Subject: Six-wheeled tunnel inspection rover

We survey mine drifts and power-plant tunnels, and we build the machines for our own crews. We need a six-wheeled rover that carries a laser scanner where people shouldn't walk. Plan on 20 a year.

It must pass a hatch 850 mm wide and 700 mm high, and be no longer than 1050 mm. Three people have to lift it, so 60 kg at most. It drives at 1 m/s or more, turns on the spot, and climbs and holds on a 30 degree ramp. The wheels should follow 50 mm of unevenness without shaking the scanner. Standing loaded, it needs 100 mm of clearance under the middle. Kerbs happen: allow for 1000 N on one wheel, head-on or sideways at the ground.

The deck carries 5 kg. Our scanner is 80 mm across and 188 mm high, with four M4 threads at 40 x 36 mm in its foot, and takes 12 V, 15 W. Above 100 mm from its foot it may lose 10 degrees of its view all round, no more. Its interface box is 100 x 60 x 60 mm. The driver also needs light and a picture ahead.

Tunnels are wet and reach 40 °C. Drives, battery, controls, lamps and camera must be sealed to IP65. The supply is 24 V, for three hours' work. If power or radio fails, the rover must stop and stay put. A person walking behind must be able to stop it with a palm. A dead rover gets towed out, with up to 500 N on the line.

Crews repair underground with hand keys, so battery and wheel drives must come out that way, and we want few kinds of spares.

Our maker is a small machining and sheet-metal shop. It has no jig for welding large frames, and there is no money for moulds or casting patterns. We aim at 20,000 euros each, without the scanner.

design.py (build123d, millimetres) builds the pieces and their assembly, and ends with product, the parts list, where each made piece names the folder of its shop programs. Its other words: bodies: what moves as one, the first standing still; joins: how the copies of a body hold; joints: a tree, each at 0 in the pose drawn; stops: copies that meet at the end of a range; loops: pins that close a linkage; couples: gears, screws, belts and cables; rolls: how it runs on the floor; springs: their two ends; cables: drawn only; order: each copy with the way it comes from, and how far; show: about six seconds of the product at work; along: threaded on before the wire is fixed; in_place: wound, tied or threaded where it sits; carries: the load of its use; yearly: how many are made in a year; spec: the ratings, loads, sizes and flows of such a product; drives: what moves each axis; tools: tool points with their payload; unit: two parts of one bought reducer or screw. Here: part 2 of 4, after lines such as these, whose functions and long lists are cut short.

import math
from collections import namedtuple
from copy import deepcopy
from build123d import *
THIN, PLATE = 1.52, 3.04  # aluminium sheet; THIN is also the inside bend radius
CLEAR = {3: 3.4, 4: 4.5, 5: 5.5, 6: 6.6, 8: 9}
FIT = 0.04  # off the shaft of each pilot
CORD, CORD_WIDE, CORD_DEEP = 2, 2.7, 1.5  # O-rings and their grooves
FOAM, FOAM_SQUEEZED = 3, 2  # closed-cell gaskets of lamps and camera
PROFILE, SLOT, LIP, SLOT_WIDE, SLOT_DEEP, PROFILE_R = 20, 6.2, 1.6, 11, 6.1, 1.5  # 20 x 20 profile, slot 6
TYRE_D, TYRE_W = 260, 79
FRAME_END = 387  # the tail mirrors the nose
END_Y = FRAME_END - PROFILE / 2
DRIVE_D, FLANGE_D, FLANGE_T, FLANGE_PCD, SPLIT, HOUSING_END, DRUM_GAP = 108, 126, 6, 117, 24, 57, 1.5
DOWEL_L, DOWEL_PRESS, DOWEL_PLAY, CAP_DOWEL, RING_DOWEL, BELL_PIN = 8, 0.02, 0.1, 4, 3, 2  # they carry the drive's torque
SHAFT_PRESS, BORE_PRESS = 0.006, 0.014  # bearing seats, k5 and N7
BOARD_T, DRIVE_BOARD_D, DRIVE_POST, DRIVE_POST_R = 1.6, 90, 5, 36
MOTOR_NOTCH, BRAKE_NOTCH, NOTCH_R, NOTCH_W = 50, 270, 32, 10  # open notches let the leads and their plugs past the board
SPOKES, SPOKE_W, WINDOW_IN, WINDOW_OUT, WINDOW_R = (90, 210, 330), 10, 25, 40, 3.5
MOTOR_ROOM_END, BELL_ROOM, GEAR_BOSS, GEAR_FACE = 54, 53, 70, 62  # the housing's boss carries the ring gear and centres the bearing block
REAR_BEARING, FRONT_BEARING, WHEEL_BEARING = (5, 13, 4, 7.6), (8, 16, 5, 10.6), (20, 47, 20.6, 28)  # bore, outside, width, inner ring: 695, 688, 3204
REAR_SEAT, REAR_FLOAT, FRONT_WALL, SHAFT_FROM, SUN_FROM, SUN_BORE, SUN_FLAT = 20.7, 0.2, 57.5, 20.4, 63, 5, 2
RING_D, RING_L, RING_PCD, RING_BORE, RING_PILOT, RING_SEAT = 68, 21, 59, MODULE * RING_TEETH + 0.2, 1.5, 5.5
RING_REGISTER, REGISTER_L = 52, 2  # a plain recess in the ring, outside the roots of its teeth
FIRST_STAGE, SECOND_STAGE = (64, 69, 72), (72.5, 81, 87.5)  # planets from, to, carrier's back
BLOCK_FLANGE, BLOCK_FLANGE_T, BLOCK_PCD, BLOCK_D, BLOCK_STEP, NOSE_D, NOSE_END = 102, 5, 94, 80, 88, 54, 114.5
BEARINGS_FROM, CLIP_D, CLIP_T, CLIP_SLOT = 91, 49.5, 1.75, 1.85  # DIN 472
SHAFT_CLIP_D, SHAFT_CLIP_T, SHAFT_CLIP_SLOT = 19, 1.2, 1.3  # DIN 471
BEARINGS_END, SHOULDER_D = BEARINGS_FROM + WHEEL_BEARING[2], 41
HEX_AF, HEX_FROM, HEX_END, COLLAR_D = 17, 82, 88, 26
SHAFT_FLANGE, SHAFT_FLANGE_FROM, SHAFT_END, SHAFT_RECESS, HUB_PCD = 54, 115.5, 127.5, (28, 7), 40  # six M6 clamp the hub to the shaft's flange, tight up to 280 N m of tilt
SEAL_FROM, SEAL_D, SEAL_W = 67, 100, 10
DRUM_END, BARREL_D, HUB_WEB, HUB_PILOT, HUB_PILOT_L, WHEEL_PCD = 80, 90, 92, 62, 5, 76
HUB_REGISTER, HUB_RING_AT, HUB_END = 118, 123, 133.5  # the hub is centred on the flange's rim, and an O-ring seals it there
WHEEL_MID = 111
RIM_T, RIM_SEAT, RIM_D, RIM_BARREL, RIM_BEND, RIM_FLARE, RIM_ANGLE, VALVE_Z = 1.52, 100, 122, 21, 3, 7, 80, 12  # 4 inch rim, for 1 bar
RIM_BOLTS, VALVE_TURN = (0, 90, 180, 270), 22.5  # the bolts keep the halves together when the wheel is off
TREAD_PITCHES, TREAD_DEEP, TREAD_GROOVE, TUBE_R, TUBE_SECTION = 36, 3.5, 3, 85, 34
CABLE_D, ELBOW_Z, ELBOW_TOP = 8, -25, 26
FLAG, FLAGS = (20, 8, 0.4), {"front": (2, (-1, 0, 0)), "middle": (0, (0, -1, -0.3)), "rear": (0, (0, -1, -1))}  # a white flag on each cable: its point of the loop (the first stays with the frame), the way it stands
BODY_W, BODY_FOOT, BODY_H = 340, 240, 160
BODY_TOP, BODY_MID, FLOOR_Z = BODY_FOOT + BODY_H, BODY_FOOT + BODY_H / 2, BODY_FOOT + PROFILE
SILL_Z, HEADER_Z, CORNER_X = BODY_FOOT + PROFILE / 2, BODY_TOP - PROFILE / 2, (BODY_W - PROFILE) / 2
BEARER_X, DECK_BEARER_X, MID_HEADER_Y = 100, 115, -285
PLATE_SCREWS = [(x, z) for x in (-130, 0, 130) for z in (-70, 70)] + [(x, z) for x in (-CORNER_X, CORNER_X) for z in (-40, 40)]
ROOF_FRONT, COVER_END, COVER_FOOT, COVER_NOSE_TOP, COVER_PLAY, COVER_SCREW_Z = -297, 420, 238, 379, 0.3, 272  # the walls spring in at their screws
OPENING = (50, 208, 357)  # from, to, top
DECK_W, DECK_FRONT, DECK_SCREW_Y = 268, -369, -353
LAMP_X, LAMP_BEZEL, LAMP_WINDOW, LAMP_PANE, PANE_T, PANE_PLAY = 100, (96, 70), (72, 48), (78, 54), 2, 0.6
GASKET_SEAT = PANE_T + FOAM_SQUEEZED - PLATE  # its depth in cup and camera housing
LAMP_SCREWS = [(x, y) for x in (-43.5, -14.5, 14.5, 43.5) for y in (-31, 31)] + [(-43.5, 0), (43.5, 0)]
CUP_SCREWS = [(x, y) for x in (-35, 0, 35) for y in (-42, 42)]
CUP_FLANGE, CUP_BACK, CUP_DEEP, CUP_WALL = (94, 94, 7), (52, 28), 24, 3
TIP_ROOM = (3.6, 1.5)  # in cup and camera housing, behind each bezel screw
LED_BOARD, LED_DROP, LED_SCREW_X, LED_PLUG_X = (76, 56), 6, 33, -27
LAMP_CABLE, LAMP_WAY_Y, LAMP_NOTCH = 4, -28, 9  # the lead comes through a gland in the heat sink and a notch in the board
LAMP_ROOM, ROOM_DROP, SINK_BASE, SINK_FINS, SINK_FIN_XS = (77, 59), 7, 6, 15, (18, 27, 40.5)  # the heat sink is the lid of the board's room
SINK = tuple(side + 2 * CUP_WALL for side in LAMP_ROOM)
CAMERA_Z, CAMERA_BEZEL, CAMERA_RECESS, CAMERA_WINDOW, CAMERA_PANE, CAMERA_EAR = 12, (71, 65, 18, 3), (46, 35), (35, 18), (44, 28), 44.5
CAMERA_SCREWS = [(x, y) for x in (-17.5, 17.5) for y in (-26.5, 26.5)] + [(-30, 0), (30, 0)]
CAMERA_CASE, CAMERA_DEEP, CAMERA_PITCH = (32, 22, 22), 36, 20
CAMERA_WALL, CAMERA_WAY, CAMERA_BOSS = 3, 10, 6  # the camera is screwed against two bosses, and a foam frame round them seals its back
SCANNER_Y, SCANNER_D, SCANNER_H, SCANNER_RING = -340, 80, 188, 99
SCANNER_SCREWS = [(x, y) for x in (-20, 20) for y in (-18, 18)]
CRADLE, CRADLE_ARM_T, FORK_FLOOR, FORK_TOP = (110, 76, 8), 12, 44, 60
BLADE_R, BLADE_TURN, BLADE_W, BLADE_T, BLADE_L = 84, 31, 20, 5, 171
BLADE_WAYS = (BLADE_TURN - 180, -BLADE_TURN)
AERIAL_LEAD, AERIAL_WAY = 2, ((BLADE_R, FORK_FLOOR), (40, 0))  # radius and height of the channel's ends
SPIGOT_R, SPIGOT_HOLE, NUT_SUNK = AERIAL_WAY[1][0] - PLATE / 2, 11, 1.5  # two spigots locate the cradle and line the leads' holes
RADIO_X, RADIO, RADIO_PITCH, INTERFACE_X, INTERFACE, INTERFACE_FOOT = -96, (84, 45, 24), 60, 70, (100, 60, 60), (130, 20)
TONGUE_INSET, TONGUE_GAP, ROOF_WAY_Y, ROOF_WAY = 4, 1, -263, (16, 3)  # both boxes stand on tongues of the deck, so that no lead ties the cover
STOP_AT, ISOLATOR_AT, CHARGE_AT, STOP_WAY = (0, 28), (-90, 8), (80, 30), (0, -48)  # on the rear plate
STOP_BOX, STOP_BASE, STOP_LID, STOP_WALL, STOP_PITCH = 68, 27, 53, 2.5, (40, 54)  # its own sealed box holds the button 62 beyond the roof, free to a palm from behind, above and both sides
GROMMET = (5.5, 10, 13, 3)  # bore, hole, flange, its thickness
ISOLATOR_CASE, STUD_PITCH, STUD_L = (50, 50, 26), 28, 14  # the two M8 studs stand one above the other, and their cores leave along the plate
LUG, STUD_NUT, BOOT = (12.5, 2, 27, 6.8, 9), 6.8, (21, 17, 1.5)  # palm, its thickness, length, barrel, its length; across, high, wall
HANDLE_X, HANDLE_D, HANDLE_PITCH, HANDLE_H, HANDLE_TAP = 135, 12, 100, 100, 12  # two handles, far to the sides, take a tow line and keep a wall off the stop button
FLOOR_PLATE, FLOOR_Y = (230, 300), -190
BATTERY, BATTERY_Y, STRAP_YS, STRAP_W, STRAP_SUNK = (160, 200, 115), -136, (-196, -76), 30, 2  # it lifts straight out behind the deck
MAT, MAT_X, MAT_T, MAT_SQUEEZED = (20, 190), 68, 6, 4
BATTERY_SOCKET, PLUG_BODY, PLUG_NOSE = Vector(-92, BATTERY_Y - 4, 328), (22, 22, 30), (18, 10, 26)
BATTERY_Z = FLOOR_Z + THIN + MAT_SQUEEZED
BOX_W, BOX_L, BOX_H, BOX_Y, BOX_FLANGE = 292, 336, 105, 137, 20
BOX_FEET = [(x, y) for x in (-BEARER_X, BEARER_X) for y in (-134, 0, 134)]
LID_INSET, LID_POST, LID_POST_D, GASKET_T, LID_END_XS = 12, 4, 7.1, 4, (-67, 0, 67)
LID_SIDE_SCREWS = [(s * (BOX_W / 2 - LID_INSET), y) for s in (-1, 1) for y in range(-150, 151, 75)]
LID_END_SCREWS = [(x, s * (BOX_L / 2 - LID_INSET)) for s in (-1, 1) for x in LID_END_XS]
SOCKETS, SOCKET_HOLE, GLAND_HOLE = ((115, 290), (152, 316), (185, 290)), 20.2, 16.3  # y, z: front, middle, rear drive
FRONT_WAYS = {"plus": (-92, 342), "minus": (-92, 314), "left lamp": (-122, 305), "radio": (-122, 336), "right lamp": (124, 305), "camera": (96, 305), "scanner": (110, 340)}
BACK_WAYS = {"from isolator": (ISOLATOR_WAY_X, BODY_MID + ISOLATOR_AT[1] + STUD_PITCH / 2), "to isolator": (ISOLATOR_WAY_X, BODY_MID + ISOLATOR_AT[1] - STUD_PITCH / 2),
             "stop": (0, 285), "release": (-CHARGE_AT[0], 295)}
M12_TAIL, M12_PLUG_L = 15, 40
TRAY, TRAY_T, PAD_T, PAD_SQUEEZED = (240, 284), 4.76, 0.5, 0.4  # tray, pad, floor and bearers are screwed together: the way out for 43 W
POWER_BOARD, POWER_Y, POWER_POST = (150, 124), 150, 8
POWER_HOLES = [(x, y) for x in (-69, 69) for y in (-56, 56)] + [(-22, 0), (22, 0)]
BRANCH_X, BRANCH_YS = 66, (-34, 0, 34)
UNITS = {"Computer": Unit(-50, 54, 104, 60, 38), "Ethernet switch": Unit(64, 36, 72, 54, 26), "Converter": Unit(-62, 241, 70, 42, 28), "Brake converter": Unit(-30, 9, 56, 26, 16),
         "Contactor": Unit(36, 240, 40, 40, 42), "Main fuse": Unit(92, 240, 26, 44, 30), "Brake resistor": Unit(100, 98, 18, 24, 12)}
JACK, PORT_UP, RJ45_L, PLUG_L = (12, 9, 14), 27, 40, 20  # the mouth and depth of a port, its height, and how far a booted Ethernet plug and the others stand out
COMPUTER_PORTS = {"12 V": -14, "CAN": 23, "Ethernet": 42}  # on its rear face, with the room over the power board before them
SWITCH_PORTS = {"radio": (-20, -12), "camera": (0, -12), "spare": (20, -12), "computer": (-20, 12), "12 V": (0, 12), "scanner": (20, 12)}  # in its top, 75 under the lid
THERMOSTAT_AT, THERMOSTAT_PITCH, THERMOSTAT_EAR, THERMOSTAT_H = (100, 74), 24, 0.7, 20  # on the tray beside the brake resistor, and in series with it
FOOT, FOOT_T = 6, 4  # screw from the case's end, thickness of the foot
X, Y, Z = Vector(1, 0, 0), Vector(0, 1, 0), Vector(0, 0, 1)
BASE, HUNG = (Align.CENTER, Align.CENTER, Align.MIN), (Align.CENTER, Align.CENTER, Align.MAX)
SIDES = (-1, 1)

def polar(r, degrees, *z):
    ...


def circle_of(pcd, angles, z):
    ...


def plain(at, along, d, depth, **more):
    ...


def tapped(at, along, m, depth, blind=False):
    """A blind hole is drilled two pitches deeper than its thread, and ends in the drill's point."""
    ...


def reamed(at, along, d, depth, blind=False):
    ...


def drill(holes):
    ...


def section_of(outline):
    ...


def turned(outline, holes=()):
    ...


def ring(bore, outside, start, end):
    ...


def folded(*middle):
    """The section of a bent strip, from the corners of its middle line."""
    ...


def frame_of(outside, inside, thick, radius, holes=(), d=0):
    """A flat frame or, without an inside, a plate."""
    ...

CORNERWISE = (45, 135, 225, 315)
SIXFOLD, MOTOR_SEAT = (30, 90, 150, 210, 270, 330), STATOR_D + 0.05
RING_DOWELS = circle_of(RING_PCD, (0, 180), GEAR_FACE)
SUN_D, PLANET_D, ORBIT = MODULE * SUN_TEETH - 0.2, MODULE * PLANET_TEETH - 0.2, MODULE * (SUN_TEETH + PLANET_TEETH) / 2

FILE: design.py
def make_ring_gear():
    holes = [plain(p, -Z, d, deep) for d, deep in ((6, RING_SEAT), (CLEAR[3], RING_L)) for p in circle_of(RING_PCD, CORNERWISE, GEAR_FACE + RING_L)]
    holes += [plain(p, Z, RING_DOWEL + DOWEL_PLAY, DOWEL_L / 2 + 1) for p in RING_DOWELS]
    return turned([(RING_BORE, GEAR_FACE + REGISTER_L), (RING_REGISTER, GEAR_FACE + REGISTER_L), (RING_REGISTER, GEAR_FACE), (RING_D, GEAR_FACE),
                   (RING_D, GEAR_FACE + RING_L, 0.5), (RING_BORE, GEAR_FACE + RING_L)], holes)


def make_sun_gear():
    with BuildPart() as sun:
        with BuildSketch(Plane.XY.offset(SUN_FROM)):
            Circle(SUN_D / 2)
            Circle(SUN_BORE / 2, mode=Mode.SUBTRACT)
            with Locations((0, SUN_FLAT + 0.5)):
                Rectangle(4, 1)
        extrude(amount=FIRST_STAGE[1] - SUN_FROM)
    return sun.part


def carrier(stage):
    start, end, back = stage
    with BuildPart() as part:
        with Locations((0, 0, end + 0.5)):
            Cylinder(20, back - end - 0.5, align=BASE)
        with Locations((0, 0, start)):
            with PolarLocations(ORBIT, 3):
                Cylinder(PLANET_D / 2, end - start, align=BASE)
                Cylinder(2.5, back - start, align=BASE)  # planet pins
    return part.part


def make_first_carrier():
    with BuildPart() as part:
        add(carrier(FIRST_STAGE))
        with Locations((0, 0, FIRST_STAGE[2])):
            Cylinder(SUN_D / 2, SECOND_STAGE[1] - FIRST_STAGE[2], align=BASE)  # second sun
            Cylinder(2, HEX_FROM - 0.2 - FIRST_STAGE[2], align=BASE)  # thrust pin, against the output shaft
    return part.part


def make_second_carrier():
    with BuildPart() as part:
        add(carrier(SECOND_STAGE))
        with BuildSketch(Plane.XY.offset(SECOND_STAGE[2])):
            RegularPolygon(HEX_AF / 2 + 0.03, 6, major_radius=False)
        extrude(amount=SECOND_STAGE[1] + 0.5 - SECOND_STAGE[2], mode=Mode.SUBTRACT)
    return part.part


RING_END = GEAR_FACE + RING_L + 0.3
BLOCK = [(GEAR_BOSS + 2 * CORD_WIDE, HOUSING_END), (BLOCK_FLANGE, HOUSING_END, 0.3), (BLOCK_FLANGE, HOUSING_END + BLOCK_FLANGE_T, 0.3), (BLOCK_D, HOUSING_END + BLOCK_FLANGE_T), (BLOCK_D, BLOCK_STEP - 4),
         (BLOCK_D - 4, BLOCK_STEP), (NOSE_D + 4, BLOCK_STEP), (NOSE_D, BLOCK_STEP + 2), (NOSE_D, NOSE_END, 0.5), (SHOULDER_D, NOSE_END), (SHOULDER_D, BEARINGS_END), (WHEEL_BEARING[1] - BORE_PRESS, BEARINGS_END),
         (WHEEL_BEARING[1] - BORE_PRESS, RING_END, 0.5), (GEAR_BOSS, RING_END), (GEAR_BOSS, HOUSING_END + CORD_DEEP, 0.3), (GEAR_BOSS + 2 * CORD_WIDE, HOUSING_END + CORD_DEEP)]
BLOCK_HOLES = [plain(p, Z, CLEAR[4], BLOCK_FLANGE_T) for p in circle_of(BLOCK_PCD, SIXFOLD, HOUSING_END)]


def make_bearing_block():
    with BuildPart() as block:
        revolve(section_of(BLOCK), Axis.Z)
        with Locations((0, 0, BEARINGS_FROM)):
            Cylinder(CLIP_D / 2, CLIP_SLOT, align=HUNG, mode=Mode.SUBTRACT)
        drill(BLOCK_HOLES)
    return block.part


def make_circlip():
    with BuildPart() as clip:
        with BuildSketch():
            Circle(CLIP_D / 2)
            with Locations((0, -0.8)):
                Circle(CLIP_D / 2 - 3.5, mode=Mode.SUBTRACT)
            with Locations(*[(s * 6.2, -20) for s in SIDES]):
                Circle(2.9)
                Circle(1.25, mode=Mode.SUBTRACT)  # for the pliers
            Rectangle(7.3, CLIP_D, align=(Align.CENTER, Align.MAX), mode=Mode.SUBTRACT)
        extrude(amount=CLIP_T)
    return clip.part


def make_shaft_circlip():
    with BuildPart() as clip:
        with BuildSketch():
            with Locations((0, 0.5)):
                Circle(SHAFT_CLIP_D / 2 + 2.1)
            with Locations(*[(s * 3.8, -10.9) for s in SIDES]):
                Circle(2)
                Circle(1, mode=Mode.SUBTRACT)  # for the pliers
            Circle(SHAFT_CLIP_D / 2, mode=Mode.SUBTRACT)
            Rectangle(3.8, 2 * SHAFT_CLIP_D, align=(Align.CENTER, Align.MAX), mode=Mode.SUBTRACT)
        extrude(amount=SHAFT_CLIP_T)
    return clip.part


SHAFT_D, HUB_RING, RECESS_FLOOR = WHEEL_BEARING[0], SHAFT_FLANGE - 2 * CORD_DEEP, SHAFT_END - SHAFT_RECESS[1]
OUTPUT_SHAFT = [(0, HEX_FROM), (SHAFT_D + SHAFT_PRESS, HEX_FROM, 0.5), (SHAFT_D + SHAFT_PRESS, BEARINGS_END), (COLLAR_D, BEARINGS_END), (COLLAR_D, SHAFT_FLANGE_FROM),
                (SHAFT_FLANGE - FIT, SHAFT_FLANGE_FROM, 0.5), (SHAFT_FLANGE - FIT, SHAFT_END, 0.5), (SHAFT_RECESS[0], SHAFT_END), (SHAFT_RECESS[0], RECESS_FLOOR), (0, RECESS_FLOOR)]
SHAFT_GROOVES = {"circlip": (SHAFT_CLIP_D, SHAFT_D, BEARINGS_FROM - SHAFT_CLIP_SLOT, BEARINGS_FROM),
                 "O-ring": (HUB_RING, SHAFT_FLANGE, HUB_RING_AT - CORD_WIDE / 2, HUB_RING_AT + CORD_WIDE / 2)}  # floor, mouth, from, to
HUB_DOWEL_AT = polar(HUB_PCD / 2, 0)
SHAFT_HOLES = ([tapped(p, -Z, 6, 7.5, blind=True) for p in circle_of(HUB_PCD, SIXFOLD, SHAFT_END)]
               + [reamed((*HUB_DOWEL_AT, SHAFT_END), -Z, CAP_DOWEL - DOWEL_PRESS, DOWEL_L / 2 + 1, blind=True)])


def make_output_shaft():
    with BuildPart() as shaft:
        revolve(section_of(OUTPUT_SHAFT), Axis.Z)
        add([ring(floor, mouth + 1, start, end) for floor, mouth, start, end in SHAFT_GROOVES.values()], mode=Mode.SUBTRACT)
        with BuildSketch(Plane.XY.offset(HEX_FROM)):
            Circle(SHAFT_D)
            RegularPolygon(HEX_AF / 2, 6, major_radius=False, mode=Mode.SUBTRACT)
        extrude(amount=HEX_END - HEX_FROM, mode=Mode.SUBTRACT)
        drill(SHAFT_HOLES)
    return shaft.part


HUB_FACE, SEAL_END = WHEEL_MID - RIM_T, SEAL_FROM + SEAL_W
HUB = [(BLOCK_FLANGE + 1, HOUSING_END + DRUM_GAP), (DRIVE_D, HOUSING_END + DRUM_GAP, 0.5), (DRIVE_D, DRUM_END, 1), (BARREL_D, DRUM_END), (BARREL_D, HUB_FACE, 0.5), (HUB_PILOT - 0.2, HUB_FACE),
       (HUB_PILOT - 0.2, HUB_FACE + HUB_PILOT_L), (HUB_PILOT - 1, HUB_FACE + HUB_PILOT_L + 2), (HUB_PILOT - 1, HUB_END, 2), (0, HUB_END), (0, SHAFT_END), (SHAFT_FLANGE, SHAFT_END),
       (SHAFT_FLANGE, HUB_REGISTER + 2), (NOSE_D + 2, HUB_REGISTER - 1), (NOSE_D + 2, HUB_WEB),
       (BLOCK_D + 2, HUB_WEB), (BLOCK_D + 2, SEAL_END), (SEAL_D, SEAL_END), (SEAL_D, SEAL_FROM - 0.5, 0.5), (BLOCK_FLANGE + 1, SEAL_FROM - 0.5)]
HUB_HOLES = ([tapped(p, -Z, 8, 11, blind=True) for p in circle_of(WHEEL_PCD, CORNERWISE, HUB_FACE)]  # blind, for the room behind them is sealed
             + [plain(p, -Z, CLEAR[6], HUB_END - SHAFT_END) for p in circle_of(HUB_PCD, SIXFOLD, HUB_END)] + [plain((*HUB_DOWEL_AT, HUB_END), -Z, CAP_DOWEL + DOWEL_PLAY, HUB_END - SHAFT_END)])
NUT_POCKETS = [plain(p, -Z, 11, 8) for p in circle_of(WHEEL_PCD, RIM_BOLTS, HUB_FACE)]


def make_hub():
    return turned(HUB, HUB_HOLES + NUT_POCKETS)


def make_shaft_seal():
    r, h, w = BLOCK_D / 2, (SEAL_D - BLOCK_D) / 2, SEAL_W
    case = [(0.93, 0), (1, 0.1), (1, 0.9), (0.93, 1), (0.76, 1), (0.72, 0.95), (0.72, 0.28)]
    lip = [(0.3, 0.28), (0.25, 0.42), (0.3, 0.56), (0.36, 0.8), (0.3, 0.95), (0.23, 0.95), (0.01, 0.72), (0.17, 0.28)]
    dust_lip = [(0.01, 0.12), (0.01, 0.06), (0.17, 0.12), (0.22, 0)]  # grease lies between the two lips
    return turned([(2 * (r + a * h), b * w) for a, b in case + lip + dust_lip])


def make_drive_board():
    with BuildPart() as board:
        with BuildSketch():
            Circle(DRIVE_BOARD_D / 2)
            with PolarLocations(DRIVE_POST_R, len(SPOKES), SPOKES[0]):
                Circle(1.6, mode=Mode.SUBTRACT)
            for angle in (MOTOR_NOTCH, BRAKE_NOTCH):
                SlotCenterPoint(polar(DRIVE_BOARD_D / 2, angle), polar(NOTCH_R, angle), NOTCH_W, mode=Mode.SUBTRACT)
        extrude(amount=BOARD_T)
    return board.part


def make_cable_flag():
    long, wide, thick = FLAG
    with BuildPart() as flag:
        with BuildSketch():
            Circle(CABLE_D / 2 + thick)
            Rectangle(CABLE_D / 2 + long, 2 * thick, align=(Align.MIN, Align.CENTER))
            Circle(CABLE_D / 2, mode=Mode.SUBTRACT)
        extrude(amount=wide / 2, both=True)
    return flag.part


# ================================================================ wheel
def flare(radius, share=1):
    """A point on the rim's bell mouth, at that radius from the middle of its bend."""
    dx, dz = polar(radius, 180 - RIM_ANGLE * share)
    return (RIM_SEAT / 2 + RIM_FLARE + dx, RIM_BARREL + dz)


def lip(radius):
    x, z = flare(radius)
    dx, dz = polar((RIM_D / 2 - flare(RIM_FLARE)[0]) / math.sin(math.radians(RIM_ANGLE)), 90 - RIM_ANGLE)
    return (x + dx, z + dz)


RIM_HOLES = ([plain(p, -Z, CLEAR[m], RIM_T) for m, angles in ((8, CORNERWISE), (5, RIM_BOLTS)) for p in circle_of(WHEEL_PCD, angles, RIM_T)]
             + [plain(polar(RIM_SEAT / 2, VALVE_TURN, VALVE_Z), polar(-1, VALVE_TURN, 0), 10, 3)])


def make_rim_half():
    seat, outer = RIM_SEAT / 2, RIM_FLARE + RIM_T
    with BuildPart() as rim:
        with BuildSketch(Plane.XZ):
            with BuildLine():
                FilletPolyline((HUB_PILOT / 2, 0), (seat, 0), (seat, RIM_BARREL), radius=RIM_BEND + RIM_T)
                FilletPolyline((HUB_PILOT / 2, RIM_T), (seat - RIM_T, RIM_T), (seat - RIM_T, RIM_BARREL), radius=RIM_BEND)
                Line((HUB_PILOT / 2, 0), (HUB_PILOT / 2, RIM_T))
                for r in (RIM_FLARE, outer):
                    ThreePointArc(flare(r, 0), flare(r, 0.5), flare(r))
                Polyline(flare(RIM_FLARE), lip(RIM_FLARE), lip(outer), flare(outer))
            make_face()
        revolve(axis=Axis.Z)
        drill(RIM_HOLES)
    return rim.part


def make_tyre():
    crown, wall, toe = TYRE_D / 2, TYRE_W / 2, (RIM_SEAT / 2, VALVE_Z + 5)
    pitch = math.pi * TYRE_D / TREAD_PITCHES
    long = (pitch - TREAD_GROOVE) / 2
    shoulder, edge = (crown - 14, wall - 11), (crown - 27, wall - 1)
    with BuildPart(mode=Mode.PRIVATE) as blocks:  # one pitch of the six rows, staggered about a zigzag groove
        with BuildSketch(Plane.XZ):
            with BuildLine():
                ThreePointArc((crown - 11, 8 - wall), (crown, 0), (crown - 11, wall - 8))
                inside = [edge, (edge[0], wall - 8), (crown - 14, wall - 18), (crown - 6, 10)]
                Polyline((crown - 11, wall - 8), *inside, *[(x, -y) for x, y in reversed(inside)], (crown - 11, 8 - wall))
            make_face()
        revolve(axis=Axis.Z)
        with BuildSketch(Plane.YZ.offset(edge[0])):
            for s in SIDES:
                with Locations(Location((s * pitch / 4, 0), 90 - 90 * s)):
                    Polygon((-long, 4), (-2.5, -0.5), (2.5, -0.5), (long, 4), (long, 12), (-long, 12), align=None)
                    with Locations((0, 18.5)):
                        Rectangle(2 * long - 1, 8)
                    with Locations((0, 33)):
                        Rectangle(2 * long - 4.5, 16)
        extrude(amount=crown - edge[0] + 1, mode=Mode.INTERSECT)
    with BuildPart() as tyre:
        with BuildSketch(Plane.XZ):
            with BuildLine() as half:
                Polyline((toe[0], 0), flare(RIM_FLARE, 0))
                ThreePointArc(*(flare(RIM_FLARE, share) for share in (0, 0.5, 1)))
                Line(flare(RIM_FLARE), lip(RIM_FLARE))
                ThreePointArc(lip(RIM_FLARE), (TUBE_R + 2, wall), shoulder)
                TangentArc((crown - TREAD_DEEP, 0), shoulder, tangent=(0, 1))  # the floor of the grooves
                mirror(half.line, Plane.XZ)
            make_face()
            with Locations((TUBE_R, 0)):
                Circle(TUBE_SECTION, mode=Mode.SUBTRACT)
            with Locations((toe[0], 0)):
                Rectangle(16, 2 * toe[1], mode=Mode.SUBTRACT)  # open between the beads
        revolve(axis=Axis.Z)
        add([deepcopy(blocks.part).rotate(Axis.Z, 360 * k / TREAD_PITCHES) for k in range(TREAD_PITCHES)])
    return tyre.part


def make_inner_tube():
    stem = RIM_SEAT / 2 - 8
    with BuildPart() as tube:
        Torus(TUBE_R, TUBE_SECTION - 0.02)
        with Locations(Plane((stem - 1, 0, VALVE_Z), z_dir=X)):
            Cylinder(3.5, 15, align=BASE)
        with Locations((stem, 0, VALVE_Z - 4)):
            Cylinder(4, 18, align=BASE)  # bent valve with its cap
        Torus(TUBE_R, TUBE_SECTION - 1.5, mode=Mode.SUBTRACT)
    return tube.part


# ================================================================ plates and cover
LAMPS = [(s * LAMP_X, 0) for s in SIDES]
LAMP_HOLE, CAMERA_HOLE = ([side + PANE_PLAY for side in pane] for pane in (LAMP_PANE, CAMERA_PANE))
FRONT_HOLES = ([tapped((cx + x, y, PLATE), -Z, 3, PLATE) for cx, _ in LAMPS for x, y in LAMP_SCREWS] + [tapped((x, CAMERA_Z + y, PLATE), -Z, 3, PLATE) for x, y in CAMERA_SCREWS]
               + [plain((cx + x, y, PLATE), -Z, CLEAR[3], PLATE, sink=6.8) for cx, _ in LAMPS for x, y in CUP_SCREWS])


def end_plate():
    return frame_of((BODY_W, BODY_H), None, PLATE, 2, PLATE_SCREWS, CLEAR[5])


def make_front_plate():
    with BuildPart() as plate:
        add(end_plate())
        with BuildSketch():
            with Locations(*LAMPS):
                RectangleRounded(*LAMP_HOLE, 1.5)
            with Locations((0, CAMERA_Z)):
                RectangleRounded(*CAMERA_HOLE, 1.5)
            with Locations(*[(s * CAMERA_EAR, CAMERA_Z) for s in SIDES]):
                Circle(CLEAR[5] / 2)
            with Locations(*[(s * BEARER_X, SILL_Z - BODY_MID) for s in SIDES]):
                Circle(4)  # a key reaches the floor bearers' bolts
        extrude(amount=PLATE, mode=Mode.SUBTRACT)
        drill(FRONT_HOLES)
    return plate.part


HANDLE_SCREWS = [(s * HANDLE_X, e * HANDLE_PITCH / 2) for s in SIDES for e in SIDES]


STOP_SCREWS = [(s * STOP_PITCH[0] / 2, e * STOP_PITCH[1] / 2) for s in SIDES for e in SIDES]
REAR_HOLES = [tapped((STOP_AT[0] + x, STOP_AT[1] + y, PLATE), -Z, 4, PLATE) for x, y in STOP_SCREWS]


def make_rear_plate():
    with BuildPart() as plate:
        add(end_plate())
        drill([plain((*at, 0), Z, d, PLATE) for at, d in ((STOP_WAY, GROMMET[1]), (ISOLATOR_AT, 22.3), (CHARGE_AT, SOCKET_HOLE))] + [plain((*at, 0), Z, CLEAR[6], PLATE) for at in HANDLE_SCREWS])
        drill(REAR_HOLES)
    return plate.part


def make_handle():
    half, top = HANDLE_PITCH / 2, HANDLE_H - HANDLE_D / 2
    with BuildPart() as handle:
        with BuildLine(Plane.YZ):
            FilletPolyline((-half, 0), (-half, top), (half, top), (half, 0), radius=1.5 * HANDLE_D)
        with BuildSketch():
            with Locations((0, -half)):
                Circle(HANDLE_D / 2)
        sweep()
        drill([plain((0, s * half, 0), Z, 6, HANDLE_TAP) for s in SIDES])
    return handle.part


COVER_X = BODY_W / 2 + COVER_PLAY  # inside of the walls
INTERFACE_SCREWS = [(INTERFACE_X + s * (INTERFACE[0] / 2 + FOOT), MID_HEADER_Y) for s in SIDES]
RADIO_SCREWS = [(RADIO_X + s * RADIO_PITCH / 2, ROOF_WAY_Y) for s in SIDES]
ROOF_WAYS = [(RADIO_X, ROOF_WAY_Y), (INTERFACE_X, ROOF_WAY_Y)]
TONGUES = [(RADIO_X, RADIO[0] - 2 * TONGUE_INSET, ROOF_FRONT + RADIO[1] - TONGUE_INSET), (INTERFACE_X, INTERFACE[0] - 2 * TONGUE_INSET, ROOF_FRONT + INTERFACE[1] - TONGUE_INSET),
           (INTERFACE_X, INTERFACE_FOOT[0] - TONGUE_INSET, MID_HEADER_Y + (INTERFACE_FOOT[1] - TONGUE_INSET) / 2)]  # middle, width, rear edge


def tongue_plan(gap=0):
    with BuildSketch() as plan:
        for x, wide, back in TONGUES:
            with Locations((x, back + gap)):
                Rectangle(wide + 2 * gap, back + gap - ROOF_FRONT + PROFILE, align=(Align.CENTER, Align.MAX))
        fillet([v for v in plan.vertices() if v.Y > ROOF_FRONT], 1)
    return plan.sketch


def make_cover():
    """Its origin is under the middle of the roof. It slides back from under the two boxes, and lifts off."""
    x, foot = COVER_X + THIN / 2, COVER_FOOT - BODY_TOP
    with BuildPart() as cover:
        section = folded((-x, foot), (-x, THIN / 2), (x, THIN / 2), (x, foot))
        extrude(section, FRAME_END + PLATE, dir=-Y)
        extrude(section, COVER_END, dir=Y)
        with BuildSketch(Plane.YZ):
            with Locations((ROOF_FRONT, COVER_NOSE_TOP - BODY_TOP)):
                Rectangle(BODY_H, BODY_H, align=(Align.MAX, Align.MIN))  # the nose is left open for the deck
            with Locations((OPENING[0], OPENING[2] - BODY_TOP)):
                Rectangle(OPENING[1] - OPENING[0], BODY_H, align=(Align.MIN, Align.MAX))
            with Locations(*[(s * END_Y, COVER_SCREW_Z - BODY_TOP) for s in SIDES]):
                Circle(CLEAR[5] / 2)
        extrude(amount=BODY_W, both=True, mode=Mode.SUBTRACT)
        extrude(tongue_plan(TONGUE_GAP), THIN, mode=Mode.SUBTRACT)
    return cover.part


def make_deck():
    """Its origin is under the scanner."""
    back = ROOF_FRONT - 0.5
    with BuildPart() as deck:
        with BuildSketch():
            with Locations((0, -SCANNER_Y)):
                with Locations((0, (DECK_FRONT + back) / 2)):
                    RectangleRounded(DECK_W, back - DECK_FRONT, 2)
                add(tongue_plan())
                with Locations(*[(s * DECK_BEARER_X, DECK_SCREW_Y) for s in SIDES], *INTERFACE_SCREWS):
                    Circle(CLEAR[5] / 2, mode=Mode.SUBTRACT)
                with Locations(*RADIO_SCREWS):
                    Circle(CLEAR[4] / 2, mode=Mode.SUBTRACT)
                with Locations(*[(x, y - ROOF_WAY[0] / 2 + INTERFACE[1] / 2) for x, y in ROOF_WAYS]):
                    SlotOverall(INTERFACE[1], ROOF_WAY[0], rotation=90, mode=Mode.SUBTRACT)  # open slots for the plugs under the boxes
            with Locations(*SCANNER_SCREWS):
                Circle(CLEAR[4] / 2, mode=Mode.SUBTRACT)
            with Locations(*[polar(SPIGOT_R, way) for way in BLADE_WAYS]):
                Circle(SPIGOT_HOLE / 2, mode=Mode.SUBTRACT)
        extrude(amount=PLATE)
    return deck.part


# ================================================================ lamps and camera; z = 0 is the back of the front plate
def make_lamp_bezel():
    return frame_of(LAMP_BEZEL, LAMP_WINDOW, PLATE, 2, LAMP_SCREWS, CLEAR[3])


def make_lamp_pane():
    return frame_of(LAMP_PANE, None, PANE_T, 1.5)


def make_lamp_gasket():
    return frame_of(LAMP_PANE, LAMP_WINDOW, FOAM, 1.5)


CUP_HOLES = [plain((*p, 0), -Z, 4, CUP_FLANGE[2]) for p in CUP_SCREWS] + [plain((s * LED_SCREW_X, 0, -CUP_DEEP), Z, 4, 6) for s in SIDES]  # for heat-set inserts
SINK_FACE = CUP_DEEP + BOARD_T


def make_lamp_cup():
    with BuildPart() as cup:
        with BuildSketch():
            RectangleRounded(*CUP_FLANGE[:2], 4)
        extrude(amount=-CUP_FLANGE[2])
        with Locations((0, -ROOM_DROP, FOAM_SQUEEZED - SINK_FACE)):
            add(frame_of(SINK, LAMP_ROOM, SINK_FACE - FOAM_SQUEEZED - CUP_FLANGE[2], 2))
        with BuildSketch(Plane.XY.offset(-CUP_DEEP)):
            Rectangle(LAMP_ROOM[0], CUP_BACK[1] + 2 * CUP_WALL)
        extrude(amount=6)
        for wall, mode in ((2 * CUP_WALL, Mode.ADD), (0, Mode.SUBTRACT)):  # the white reflector
            for z, (wide, tall) in ((0, LAMP_WINDOW), (-CUP_DEEP, CUP_BACK)):
                with BuildSketch(Plane.XY.offset(z)):
                    Rectangle(wide + wall, tall + wall)
            loft(ruled=True, mode=mode)
        with BuildSketch():
            RectangleRounded(*LAMP_HOLE, 1.5)
        extrude(amount=-GASKET_SEAT, mode=Mode.SUBTRACT)
        drill(CUP_HOLES + [plain((*p, 0), -Z, *TIP_ROOM) for p in LAMP_SCREWS])
    return cup.part


def make_led_board():
    with BuildPart() as board:
        with BuildSketch():
            with Locations((0, -LED_DROP)):
                Rectangle(*LED_BOARD)
            with Locations(*[(s * LED_SCREW_X, 0) for s in SIDES]):
                Circle(1.6, mode=Mode.SUBTRACT)
            SlotCenterPoint((0, -LED_DROP - LED_BOARD[1] / 2), (0, LAMP_WAY_Y), LAMP_NOTCH, mode=Mode.SUBTRACT)
        extrude(amount=BOARD_T)
    return board.part


def make_sink_gasket():
    return frame_of(SINK, LAMP_ROOM, FOAM, 2)

SINK_HOLES = [plain((s * LED_SCREW_X, ROOM_DROP, 0), -Z, CLEAR[3], SINK_BASE) for s in SIDES] + [tapped((0, ROOM_DROP + LAMP_WAY_Y, 0), -Z, 12, SINK_BASE)]  # the gland goes in with thread sealant


def sink_section():
    with BuildSketch(Plane.XZ) as section:
        Rectangle(SINK[0], SINK_BASE, align=(Align.CENTER, Align.MAX))
        with Locations(*[(s * x, 0) for x in SINK_FIN_XS for s in SIDES]):  # a spanner passes between the inner two
            Rectangle(2, SINK_BASE + SINK_FINS, align=(Align.CENTER, Align.MAX))
    return section.sketch


def make_lamp_sink():
    with BuildPart() as sink:
        extrude(sink_section(), SINK[1] / 2, both=True)
        drill(SINK_HOLES)
    return sink.part


def make_camera_bezel():
    wide, tall, radius, thick = CAMERA_BEZEL
    with BuildPart() as bezel:
        with BuildSketch():
            RectangleRounded(wide, tall, radius)
        extrude(amount=thick)
        with BuildSketch(Plane.XY.offset(thick)):
            RectangleRounded(*CAMERA_RECESS, 7)
            RectangleRounded(CAMERA_WINDOW[0] + 3, CAMERA_WINDOW[1] + 3, 4.5, mode=Mode.SUBTRACT)
        extrude(amount=-1, mode=Mode.SUBTRACT)
        with BuildSketch():
            RectangleRounded(*CAMERA_WINDOW, 3)
            with Locations(*CAMERA_SCREWS):
                Circle(CLEAR[3] / 2)
        extrude(amount=thick, mode=Mode.SUBTRACT)
    return bezel.part


def make_camera_pane():
    return frame_of(CAMERA_PANE, None, PANE_T, 1.5)


CAMERA_ROOM = (CAMERA_CASE[0] + 4, CAMERA_CASE[1] + 0.6)


def make_camera_gasket():
    return frame_of(CAMERA_PANE, (CAMERA_ROOM[0], CAMERA_CASE[1]), FOAM, 1.5)


def make_camera_pad():
    return frame_of([side - PANE_PLAY for side in CAMERA_ROOM], (CAMERA_PITCH + CAMERA_BOSS + PANE_PLAY, CAMERA_WAY + 2), FOAM, 1.5)


CAMERA_HOLES = [plain((s * CAMERA_EAR, 0, 0), -Z, 6, 10) for s in SIDES]  # for heat-set inserts
CAMERA_FEET, CAMERA_FLOOR = [(s * CAMERA_PITCH / 2, 0) for s in SIDES], CAMERA_DEEP + FOAM_SQUEEZED


def make_camera_housing():
    with BuildPart() as housing:
        with BuildSketch():
            RectangleRounded(CAMERA_PANE[0] + 6, CAMERA_PANE[1] + 6, 3)
            SlotCenterToCenter(2 * CAMERA_EAR, 14)
        extrude(amount=-10)
        Box(*[side + 2 * CAMERA_WALL for side in CAMERA_ROOM], CAMERA_FLOOR + CAMERA_WALL, align=HUNG)
        Box(*CAMERA_ROOM, CAMERA_FLOOR, align=HUNG, mode=Mode.SUBTRACT)
        with Locations(*[(*p, -CAMERA_FLOOR) for p in CAMERA_FEET]):
            Cylinder(CAMERA_BOSS / 2, FOAM_SQUEEZED, align=BASE)
        with BuildSketch():
            RectangleRounded(*CAMERA_HOLE, 1.5)
        extrude(amount=-GASKET_SEAT, mode=Mode.SUBTRACT)
        drill([plain((x, y, 0), -Z, *TIP_ROOM) for x, y in CAMERA_SCREWS if y == 0])
        drill(CAMERA_HOLES + [plain((*p, -CAMERA_DEEP), -Z, CLEAR[3], FOAM_SQUEEZED + CAMERA_WALL) for p in CAMERA_FEET] + [plain((0, 0, -CAMERA_FLOOR), -Z, CAMERA_WAY, CAMERA_WALL)])
    return housing.part


def make_camera():
    with BuildPart() as camera:
        Box(*CAMERA_CASE, align=BASE)
        fillet(camera.edges().filter_by(Axis.Z), 2)
        Cylinder(8, CAMERA_DEEP - 2, align=BASE)
        drill([plain((*p, 0), Z, 3, 7) for p in CAMERA_FEET] + [plain((0, 0, CAMERA_DEEP - 2), -Z, 12, 1)])
    return camera.part


# ================================================================ scanner kit
FORK_PIN = (FORK_FLOOR + FORK_TOP) / 2


def on_fork(way, side, sunk=0):
    """Where the bolt of an antenna leaves its fork, in the cradle's coordinates."""
    return Rot(0, 0, way) * Plane((BLADE_R, side * (CRADLE_ARM_T / 2 - sunk), FORK_PIN), z_dir=Y * side).location


def make_cradle():
    inner, outer = BLADE_R - BLADE_W / 2, BLADE_R + BLADE_W / 2
    with BuildPart() as cradle:
        with BuildSketch():
            RectangleRounded(*CRADLE[:2], 8)
            with Locations(*SCANNER_SCREWS):
                Circle(CLEAR[4] / 2, mode=Mode.SUBTRACT)
        extrude(amount=CRADLE[2])
        for way, nut_side in zip(BLADE_WAYS, SIDES):
            side = Plane.XZ.rotated((0, 0, way))
            with BuildSketch(side):
                Polygon((44, 0), (60, 0), (outer, FORK_FLOOR - 2), (outer, FORK_TOP), (inner, FORK_TOP), (inner - 2, FORK_FLOOR + 4), (44, 16), align=None)
                with Locations((BLADE_R, FORK_PIN)):
                    Circle(CLEAR[4] / 2, mode=Mode.SUBTRACT)
            extrude(amount=CRADLE_ARM_T / 2, both=True)
            with BuildSketch(side):
                with Locations((BLADE_R, FORK_FLOOR)):
                    Rectangle(2 * BLADE_W, BLADE_W, align=(Align.CENTER, Align.MIN))
            extrude(amount=BLADE_T / 2 + 0.2, both=True, mode=Mode.SUBTRACT)
            with BuildSketch(on_fork(way, nut_side, NUT_SUNK)):
                RegularPolygon(3.7, 6, major_radius=False)
            extrude(amount=NUT_SUNK, mode=Mode.SUBTRACT)
            with Locations(polar(SPIGOT_R, way, 0)):
                Cylinder(SPIGOT_HOLE / 2 - 0.3, PLATE, align=HUNG)
            top, foot = (Vector(polar(r, way, z)) for r, z in AERIAL_WAY)
            with Locations(Plane(top + (top - foot).normalized() * AERIAL_LEAD, z_dir=foot - top)):
                Cylinder(AERIAL_LEAD, (top - foot).length + 3 * PLATE, align=BASE, mode=Mode.SUBTRACT)
    return cradle.part


def make_antenna():
    with BuildPart() as blade:
        with BuildSketch(Plane.XZ) as face:
            Rectangle(BLADE_W, BLADE_L, align=(Align.CENTER, Align.MIN))
            fillet(face.vertices().group_by(Axis.Y)[-1], BLADE_W / 2 - 1)
            with Locations((0, FORK_PIN - FORK_FLOOR)):
                Circle(CLEAR[4] / 2, mode=Mode.SUBTRACT)
        extrude(amount=BLADE_T / 2, both=True)
    return blade.part


def make_scanner_body():
    r, nose, brow = SCANNER_D / 2, -SCANNER_D / 2 - 2, SCANNER_RING - 24
    slope = Plane((0, nose, brow), x_dir=X, z_dir=(0, -1, 0.3))
    with BuildPart() as body:
        with BuildSketch():
            Circle(r)
            Polygon((-35, -19), (-16, nose), (16, nose), (35, -19), align=None)  # the camera nose and its two flanks
        extrude(amount=SCANNER_RING - 3)
        split(bisect_by=slope, keep=Keep.BOTTOM)
        with Locations((0, 0, SCANNER_RING - 3)):
            Cylinder(r, 2, align=BASE)
        for s in SIDES:
            flank = Plane((s * 26.5, nose + 12.7, 39), x_dir=(19 * s, 23, 0), z_dir=(23 * s, -19, 0))
            with BuildSketch(flank):
                with GridLocations(0, 5, 1, 12):
                    Rectangle(21, 2.2)  # vents
            extrude(amount=3, both=True, mode=Mode.SUBTRACT)
        for face in (Plane((0, nose, 50), z_dir=-Y), slope.shift_origin(slope.from_local_coords((0, 11)))):
            with Locations(face):
                Cone(5.5, 7.5, 2, align=HUNG, mode=Mode.SUBTRACT)  # camera windows
                with Locations((0, 0, -2)):
                    Cone(4, 2.5, 1.2, align=BASE)
        drill([plain((*p, 0), Z, 4, 8) for p in SCANNER_SCREWS])
    return body.part


def make_scanner_ring():
    return turned([(0, SCANNER_RING - 1), (SCANNER_D, SCANNER_RING - 1), (SCANNER_D, SCANNER_RING + 1), (0, SCANNER_RING + 1)])


def make_scanner_dome():
    with BuildPart() as dome:
        with Locations((0, 0, SCANNER_RING + 1)):
            Cylinder(SCANNER_D / 2, SCANNER_H - SCANNER_RING - 1, align=BASE)
        fillet(dome.edges().group_by(Axis.Z)[-1], SCANNER_D / 2 - 5)
    return dome.part


RADIO_Y, INTERFACE_Y = ROOF_FRONT + RADIO[1] / 2, ROOF_FRONT + INTERFACE[1] / 2


def lead_well(at, x, y):
    """Where the sockets lie in the underside of a box that stands at x, y."""
    return plain((at[0] - x, at[1] - y, 0), Z, *ROOF_WAY)


def make_radio():
    with BuildPart() as radio:
        Box(*RADIO, align=BASE)
        fillet(radio.edges().filter_by(Axis.Z), 3)
        with Locations((10 - RADIO[0] / 2, -RADIO[1] / 2, RADIO[2] - 8)):
            with GridLocations(4, 0, 3, 1):
                Box(1.6, 2, 10, mode=Mode.SUBTRACT)  # vents
        with Locations((5 - RADIO[0] / 2, RADIO[1] / 2 - 5, RADIO[2])):
            Cylinder(2.5, 13, align=BASE)  # angled aerial plug
        drill([plain((x - RADIO_X, y - RADIO_Y, 0), Z, 4, 8) for x, y in RADIO_SCREWS] + [lead_well(ROOF_WAYS[0], RADIO_X, RADIO_Y)])
    return radio.part


def make_interface_box():
    wide, deep, tall = INTERFACE
    with BuildPart() as box:
        Box(*INTERFACE, align=BASE)
        chamfer(box.edges().filter_by(Axis.Y).group_by(Axis.Z)[-1], 10)
        with Locations((0, -deep / 2, tall - 12)):
            Box(wide - 36, 2, 14, mode=Mode.SUBTRACT)
        with Locations((14, 0, tall)):
            Box(34, 22, 8, align=BASE)  # latch
        with Locations((-20, 0, tall)):
            with GridLocations(0, 18, 1, 3):
                Box(30, 4, 3, align=BASE)
        with Locations((0, MID_HEADER_Y - INTERFACE_Y)):
            Box(*INTERFACE_FOOT, FOOT_T, align=BASE)
        drill([plain((x - INTERFACE_X, y - INTERFACE_Y, 0), Z, CLEAR[5], FOOT_T) for x, y in INTERFACE_SCREWS] + [lead_well(ROOF_WAYS[1], INTERFACE_X, INTERFACE_Y)])
    return box.part


# ================================================================ battery and electronics
STRAP_FEET = [(s * BEARER_X, y) for y in STRAP_YS for s in SIDES]
STRAP_H = MAT_SQUEEZED + BATTERY[2] - STRAP_SUNK  # under its top
STRAP_X, STRAP_END = BATTERY[0] / 2 + 2, FLOOR_PLATE[0] / 2 - 3


def make_battery_floor():
    return frame_of(FLOOR_PLATE, None, THIN, 5, [(x, y - FLOOR_Y) for x, y in STRAP_FEET], CLEAR[5])


def make_battery_mat():
    return frame_of(MAT, None, MAT_T, 5)


def make_battery():
    with BuildPart() as battery:
        Box(*BATTERY, align=BASE)
        fillet(battery.edges().filter_by(Axis.Z), 6)
        with Locations(*[(0, y - BATTERY_Y, BATTERY[2]) for y in STRAP_YS]):
            Box(BATTERY[0], STRAP_W + 1, STRAP_SUNK, align=HUNG, mode=Mode.SUBTRACT)  # the straps key it
        with Locations(BATTERY_SOCKET - (0, BATTERY_Y, BATTERY_Z)):
            Box(*[side + 2 for side in PLUG_BODY], align=(Align.CENTER, Align.MAX, Align.CENTER))
            Box(*PLUG_NOSE, align=(Align.CENTER, Align.MAX, Align.CENTER), mode=Mode.SUBTRACT)
    return battery.part


def make_battery_plug():
    with BuildPart() as plug:
        Box(*PLUG_BODY, align=(Align.CENTER, Align.MIN, Align.CENTER))
        fillet(plug.edges().filter_by(Axis.Y), 2)
        Box(*PLUG_NOSE, align=(Align.CENTER, Align.MAX, Align.CENTER))
    return plug.part


def make_battery_strap():
    x, top = STRAP_X + THIN / 2, STRAP_H + THIN / 2
    with BuildPart() as strap:
        extrude(folded((-STRAP_END, THIN / 2), (-x, THIN / 2), (-x, top), (x, top), (x, THIN / 2), (STRAP_END, THIN / 2)), STRAP_W / 2, both=True)
        drill([plain((s * BEARER_X, 0, 0), Z, CLEAR[5], THIN) for s in SIDES])
    return strap.part


def make_enclosure():
    x, top, lip = (BOX_W - THIN) / 2, BOX_H - THIN / 2, BOX_W / 2 - BOX_FLANGE
    with BuildPart() as box:
        extrude(folded((-lip, top), (-x, top), (-x, THIN / 2), (x, THIN / 2), (x, top), (lip, top)), BOX_L / 2, both=True)
        drill([plain((*p, 0), Z, CLEAR[5], THIN) for p in BOX_FEET]
              + [plain((*p, BOX_H), -Z, LID_POST_D, THIN) for p in LID_SIDE_SCREWS]
              + [plain((-BOX_W / 2, y - BOX_Y, z - FLOOR_Z), X, SOCKET_HOLE, BOX_W) for y, z in SOCKETS])
    return box.part


END_TAB, END_RELIEF = BOX_W - 2 * BOX_FLANGE - 0.4, (2, 3)


def enclosure_end(ways):
    """Welded into the enclosure's mouth all round, reliefs and flange ends too; its outer face is y = 0, and its flange turns toward +y."""
    with BuildPart() as wall:
        with BuildSketch(Plane.XZ):
            with Locations((0, BOX_H / 2)):
                RectangleRounded(BOX_W - 2 * THIN - 0.2, BOX_H - 2 * THIN - 0.02, THIN)
            with Locations((0, BOX_H - 2 * THIN)):
                Rectangle(END_TAB, BOX_H, align=(Align.CENTER, Align.MIN), mode=Mode.SUBTRACT)
            with Locations(*[(s * (END_TAB + END_RELIEF[0]) / 2, BOX_H - THIN - END_RELIEF[1]) for s in SIDES]):
                Rectangle(END_RELIEF[0], BOX_H, align=(Align.CENTER, Align.MIN), mode=Mode.SUBTRACT)
            with Locations(*[(x, z - FLOOR_Z) for x, z in ways]):
                Circle(GLAND_HOLE / 2, mode=Mode.SUBTRACT)
        extrude(amount=-THIN)
        flange = folded((THIN / 2, BOX_H - 4 * THIN), (THIN / 2, BOX_H - THIN / 2), (BOX_FLANGE, BOX_H - THIN / 2))
        extrude(flange.rotate(Axis.Z, 90), END_TAB / 2, both=True)
        drill([plain((x, LID_INSET, BOX_H), -Z, LID_POST_D, THIN) for x in LID_END_XS])
    return wall.part


def make_enclosure_front():
    return enclosure_end(FRONT_WAYS.values())


def make_enclosure_back():
    return enclosure_end([(-x, z) for x, z in BACK_WAYS.values()])


LID_SCREWS = LID_SIDE_SCREWS + LID_END_SCREWS


def make_lid():
    return frame_of((BOX_W, BOX_L), None, THIN, 4, LID_SCREWS, CLEAR[4])


def make_lid_gasket():
    return frame_of((BOX_W - 4, BOX_L - 4), (BOX_W - 2 * BOX_FLANGE, BOX_L - 2 * BOX_FLANGE), GASKET_T, 4, LID_SCREWS, LID_POST_D + 0.2)


UNIT_FEET = [(u.x + s * (u.w / 2 + FOOT), u.y) for u in UNITS.values() for s in SIDES]
THERMOSTAT_FEET = [(THERMOSTAT_AT[0] + s * THERMOSTAT_PITCH / 2, THERMOSTAT_AT[1]) for s in SIDES]
TRAY_HOLES = [tapped((x, y - BOX_Y, TRAY_T), -Z, m, TRAY_T) for m, feet in ((4, UNIT_FEET), (3, THERMOSTAT_FEET + [(x, y + POWER_Y) for x, y in POWER_HOLES])) for x, y in feet]


def make_tray():
    with BuildPart() as tray:
        add(frame_of(TRAY, None, TRAY_T, 6, BOX_FEET, CLEAR[5]))
        with BuildSketch(Plane.XY):
            with Locations(*[(0, POWER_Y - BOX_Y + s * 30) for s in SIDES]):
                RectangleRounded(POWER_BOARD[0] + 20, 36, 8)  # windows save weight
        extrude(amount=TRAY_T, mode=Mode.SUBTRACT)
        drill(TRAY_HOLES)
    return tray.part


def make_tray_pad():
    """Thermal pad; it also seals round the screws."""
    return frame_of(TRAY, None, PAD_T, 6, BOX_FEET, CLEAR[5])


POWER_PEGS = [plain((s * (BRANCH_X + 3), y + e * 4.2, 0), Z, 3, BOARD_T) for s in SIDES for y in BRANCH_YS for e in SIDES]  # of the six branch plugs


def make_power_board():
    with BuildPart() as board:
        add(frame_of(POWER_BOARD, None, BOARD_T, 3, POWER_HOLES, 3.2))
        drill(POWER_PEGS)
    return board.part


PORTS = {"Computer": {name: Plane((x, UNITS["Computer"].d / 2, PORT_UP), x_dir=X, z_dir=Y) for name, x in COMPUTER_PORTS.items()},
         "Ethernet switch": {name: Plane((*at, UNITS["Ethernet switch"].h)) for name, at in SWITCH_PORTS.items()}}


def make_unit(name, fins=0, studs=0):
    u = UNITS[name]
    with BuildPart() as case:
        Box(u.w, u.d, u.h, align=BASE)
        fillet(case.edges().filter_by(Axis.Z), 4)
        with BuildSketch():
            SlotCenterToCenter(u.w + 2 * FOOT, 10)
        extrude(amount=FOOT_T)
        with Locations((0, 0, u.h)):
            if fins:
                with GridLocations((u.w - 12) / fins, 0, fins, 1):
                    Box(4, u.d, 6, align=HUNG, mode=Mode.SUBTRACT)
            if studs:
                with GridLocations(0, studs, 1, 2):
                    Cylinder(4, 7, align=BASE)
        for mouth in PORTS.get(name, {}).values():
            with Locations(mouth):
                Box(*JACK, align=HUNG, mode=Mode.SUBTRACT)
        drill([plain((s * (u.w / 2 + FOOT), 0, 0), Z, CLEAR[4], FOOT_T) for s in SIDES])
    return case.part


def make_thermostat():
    with BuildPart() as switch:
        revolve(section_of([(0, 0), (17, 0), (17, 2), (15, 2), (15, 11, 0.4), (0, 11)]), Axis.Z)
        with BuildSketch():
            SlotCenterToCenter(THERMOSTAT_PITCH, 8)
            with GridLocations(THERMOSTAT_PITCH, 0, 2, 1):
                Circle(CLEAR[3] / 2, mode=Mode.SUBTRACT)
        extrude(amount=THERMOSTAT_EAR)
        with GridLocations(0, 12, 1, 2):
            Box(6.3, 0.8, THERMOSTAT_H, align=BASE)  # tabs
    return switch.part


def make_gland(m=16, long=6, flats=18, tall=21, bore=10):
    with BuildPart() as gland:
        revolve(section_of([(bore, -long), (m, -long, 0.7), (m, 6), (flats - 0.6, 6), (flats - 0.6, tall, 3), (bore, tall)]), Axis.Z)
        for z, high in ((0, 5), (6, 7)):
            with BuildSketch(Plane.XY.offset(z)):
                RegularPolygon(flats / 2, 6, major_radius=False)
                Circle(bore / 2, mode=Mode.SUBTRACT)
            extrude(amount=high)
    return gland.part


def make_grommet():
    bore, hole, flange, lip = GROMMET
    return turned([(bore, -lip, 0.4), (flange, -lip, 0.6), (flange, 0), (hole, 0), (hole, PLATE), (flange, PLATE), (flange, PLATE + lip, 0.6), (bore, PLATE + lip, 0.4)])


def make_socket():
    return turned([(0, -14), (15, -14), (15, -9), (20, -9), (20, 0), (26, 0), (26, 2), (20, 2), (20, 10, 0.5), (15, 10), (15, 3), (0, 3)])


def make_plug():
    return turned([(0, 3), (14.9, 3), (14.9, 10), (20, 10), (20, 3), (24, 3, 0.5), (24, 15, 1), (16, 15), (11, 24), (0, 24)])


def make_socket_cap():
    return turned([(0, 10), (20, 10), (20, 3), (24, 3, 0.5), (24, 14, 1), (0, 14)])


def make_m12_socket():
    return turned([(0, -M12_TAIL), (16, -M12_TAIL, 0.7), (16, 0), (20, 0), (20, 4, 0.4), (12, 4, 0.4), (12, -5), (0, -5)])


def make_m12_plug():
    return turned([(0, -4.5), (12, -4.5, 0.4), (12, 4), (15, 4), (15, 14), (13, 14), (13, 30), (8, M12_PLUG_L), (0, M12_PLUG_L)])


STOP_ROOM, STOP_ENTRY = STOP_BOX - 2 * STOP_WALL, Vector(0, -STOP_BOX / 2, STOP_BASE / 2)


def make_stop_box():
    with BuildPart() as box:
        add(frame_of((STOP_BOX, STOP_BOX), None, STOP_WALL, 5, STOP_SCREWS, CLEAR[4]))
        add(frame_of((STOP_BOX, STOP_BOX), (STOP_ROOM, STOP_ROOM), STOP_BASE, 5))
        drill([plain(STOP_ENTRY, Y, GLAND_HOLE, STOP_WALL)])
    return box.part


def make_stop_lid():
    with BuildPart() as lid:
        with BuildSketch(Plane.XY.offset(STOP_BASE)):
            RectangleRounded(STOP_BOX, STOP_BOX, 5)
        extrude(amount=STOP_LID - STOP_BASE)
        fillet(lid.edges().group_by(Axis.Z)[-1], 2)
        with BuildSketch(Plane.XY.offset(STOP_BASE)):
            RectangleRounded(STOP_ROOM, STOP_ROOM, 1.5)
        extrude(amount=STOP_LID - STOP_BASE - STOP_WALL, mode=Mode.SUBTRACT)
        with Locations((0, 0, STOP_LID)):
            Cylinder(11, STOP_WALL, align=HUNG, mode=Mode.SUBTRACT)
            with GridLocations(STOP_BOX - 13, STOP_BOX - 13, 2, 2):
                Cylinder(3, 1.5, align=HUNG, mode=Mode.SUBTRACT)  # the lid's sunk screws
    return lid.part


def make_stop_body():
    return turned([(d, STOP_LID + z, *edge) for d, z, *edge in ((0, -10), (29, -10), (29, -STOP_WALL), (22, -STOP_WALL), (22, 0), (29.5, 0), (29.5, 11, 1), (0, 11))])


def make_stop_head():
    with BuildPart() as head:
        with Locations((0, 0, STOP_LID + 20)):
            Cylinder(20, 19, align=BASE)
        fillet(head.edges().group_by(Axis.Z)[-1], 9)
        with Locations((0, 0, STOP_LID + 11)):
            Cylinder(9, 9, align=BASE)
    return head.part


def make_stop_contacts():
    with BuildPart() as contacts:
        with Locations((0, 0, STOP_LID - 10)):
            Box(29.5, 29.5, 6, align=HUNG)
            with GridLocations(10, 0, 2, 1):
                Box(9.7, 38, 34, align=HUNG)
    return contacts.part


STUDS, STUD_FOOT = [(0, s * STUD_PITCH / 2) for s in SIDES], -PLATE - ISOLATOR_CASE[2]
LUG_END = LUG[2] - LUG[0] / 2  # from the stud


def make_isolator():
    with BuildPart() as switch:
        with Locations((0, 0, -PLATE)):
            Box(*ISOLATOR_CASE, align=HUNG)
            fillet(switch.edges().filter_by(Axis.Z), 8)
            Cylinder(11, PLATE + 10, align=BASE)
        with Locations(*[(*p, STUD_FOOT) for p in STUDS]):
            Cylinder(4, STUD_L, align=HUNG)
    return switch.part


def make_cable_lug():
    palm, thick, _, barrel, crimp = LUG
    with BuildPart() as lug:
        with BuildSketch():
            SlotCenterPoint((palm / 4, 0), (0, 0), palm)
            Circle(4.2, mode=Mode.SUBTRACT)
        extrude(amount=thick)
        with Locations(Plane((LUG_END, 0, barrel / 2), z_dir=-X)):
            Cylinder(barrel / 2, crimp + 2, align=BASE)
            Cylinder(barrel / 2 - 1, crimp, align=BASE, mode=Mode.SUBTRACT)
    return lug.part


def make_stud_boot():
    """Pushed onto the stud's end; it covers nut and palm, and shrink tube covers the barrel."""
    across, high, wall = BOOT
    grip = LUG[1] + STUD_NUT + 1
    with BuildPart() as boot:
        revolve(section_of([(across - 2 * wall, 0), (across, 0), (across, high, 2), (0, high), (0, STUD_L), (7.9, STUD_L), (7.9, grip, 0.5), (across - 2 * wall, grip)]), Axis.Z)
        Box(across, LUG[0] + 1, LUG[3] + 0.5, align=(Align.MIN, Align.CENTER, Align.MIN), mode=Mode.SUBTRACT)
    return boot.part


def make_isolator_knob():
    with BuildPart() as knob:
        with Locations((0, 0, 10)):
            Cylinder(10, 6, align=BASE)
            with BuildSketch(Plane.XY.offset(14)):
                SlotOverall(40, 9, rotation=90)
        extrude(amount=12)
    return knob.part


# ================================================================ standard parts
HEADS = {"ISO4762": {3: (5.5, 3, 2.5), 4: (7, 4, 3), 5: (8.5, 5, 4), 6: (10, 6, 5), 8: (13, 8, 6)},  # across, high, socket
         "ISO7380": {3: (5.7, 1.65, 2), 4: (7.6, 2.2, 2.5), 5: (9.5, 2.75, 3), 6: (10.5, 3.3, 4)}, "ISO10642": {3: (6.72, 1.86, 2)}}

STANDOFF_STUD, STANDOFF_TAP = 4, 6


def make_screw(name):
    standard, size = SCREWS[name].split()
    m, length = map(int, size[1:].split("x"))
    d, k, socket = HEADS[standard][m]
    head = {"ISO4762": [(m, 0), (d, 0), (d, k, 0.1 * m), (0, k)], "ISO7380": [(m, 0), (d, 0), (d, 0.15 * k), (0.9 * d, 0.4 * k), (0.7 * d, 0.75 * k), (0.42 * d, k), (0, k)],
            "ISO10642": [(m, -k), (d, 0), (0, 0)]}[standard]
    with BuildPart() as screw:
        revolve(section_of([(0, -length), (m, -length, 0.1 * m), *head]), Axis.Z)
        with BuildSketch(Plane.XY.offset(head[-1][1])):
            RegularPolygon(socket / 2, 6, major_radius=False)
        extrude(amount=-0.55 * k, mode=Mode.SUBTRACT)
    return screw.part


def make_nut(m, flats, tall):
    with BuildPart() as nut:
        with BuildSketch():
            RegularPolygon(flats / 2, 6, major_radius=False)
            Circle(m / 2, mode=Mode.SUBTRACT)
        extrude(amount=tall)
    return nut.part


def make_standoff(tall):
    with BuildPart() as post:
        revolve(section_of([(0, -STANDOFF_STUD), (3, -STANDOFF_STUD, 0.3), (3, -0.75), (2.35, -0.75), (2.35, 0), (6.49, 0, 0.44), (6.49, tall, 0.44), (3, tall),
                            (3, tall - STANDOFF_TAP), (0, tall - STANDOFF_TAP)]), Axis.Z)
        with BuildSketch():
            RegularPolygon(2.75, 6, major_radius=False, rotation=30)
        extrude(amount=2 * tall, both=True, mode=Mode.INTERSECT)
    return post.part


def make_set_screw(length):
    with BuildPart() as screw:
        revolve(section_of([(0, -length), (4, -length, 0.45), (4, 0), (0, 0)]), Axis.Z)
        with BuildSketch():
            RegularPolygon(1, 6, major_radius=False)
        extrude(amount=-0.4 * length, mode=Mode.SUBTRACT)
    return screw.part


def make_dowel(d, length=DOWEL_L):
    return turned([(0, 0), (d, 0, d / 10), (d, length, d / 10), (0, length)])


def make_washer(name):
    bore, outside, thick = WASHER_SIZES[WASHERS[name][-2:]]
    return ring(bore, outside, 0, thick)


def make_key(key):
    with BuildPart() as part:
        with BuildSketch():
            SlotOverall(key[1], key[0])
        extrude(amount=key[0])
    return part.part
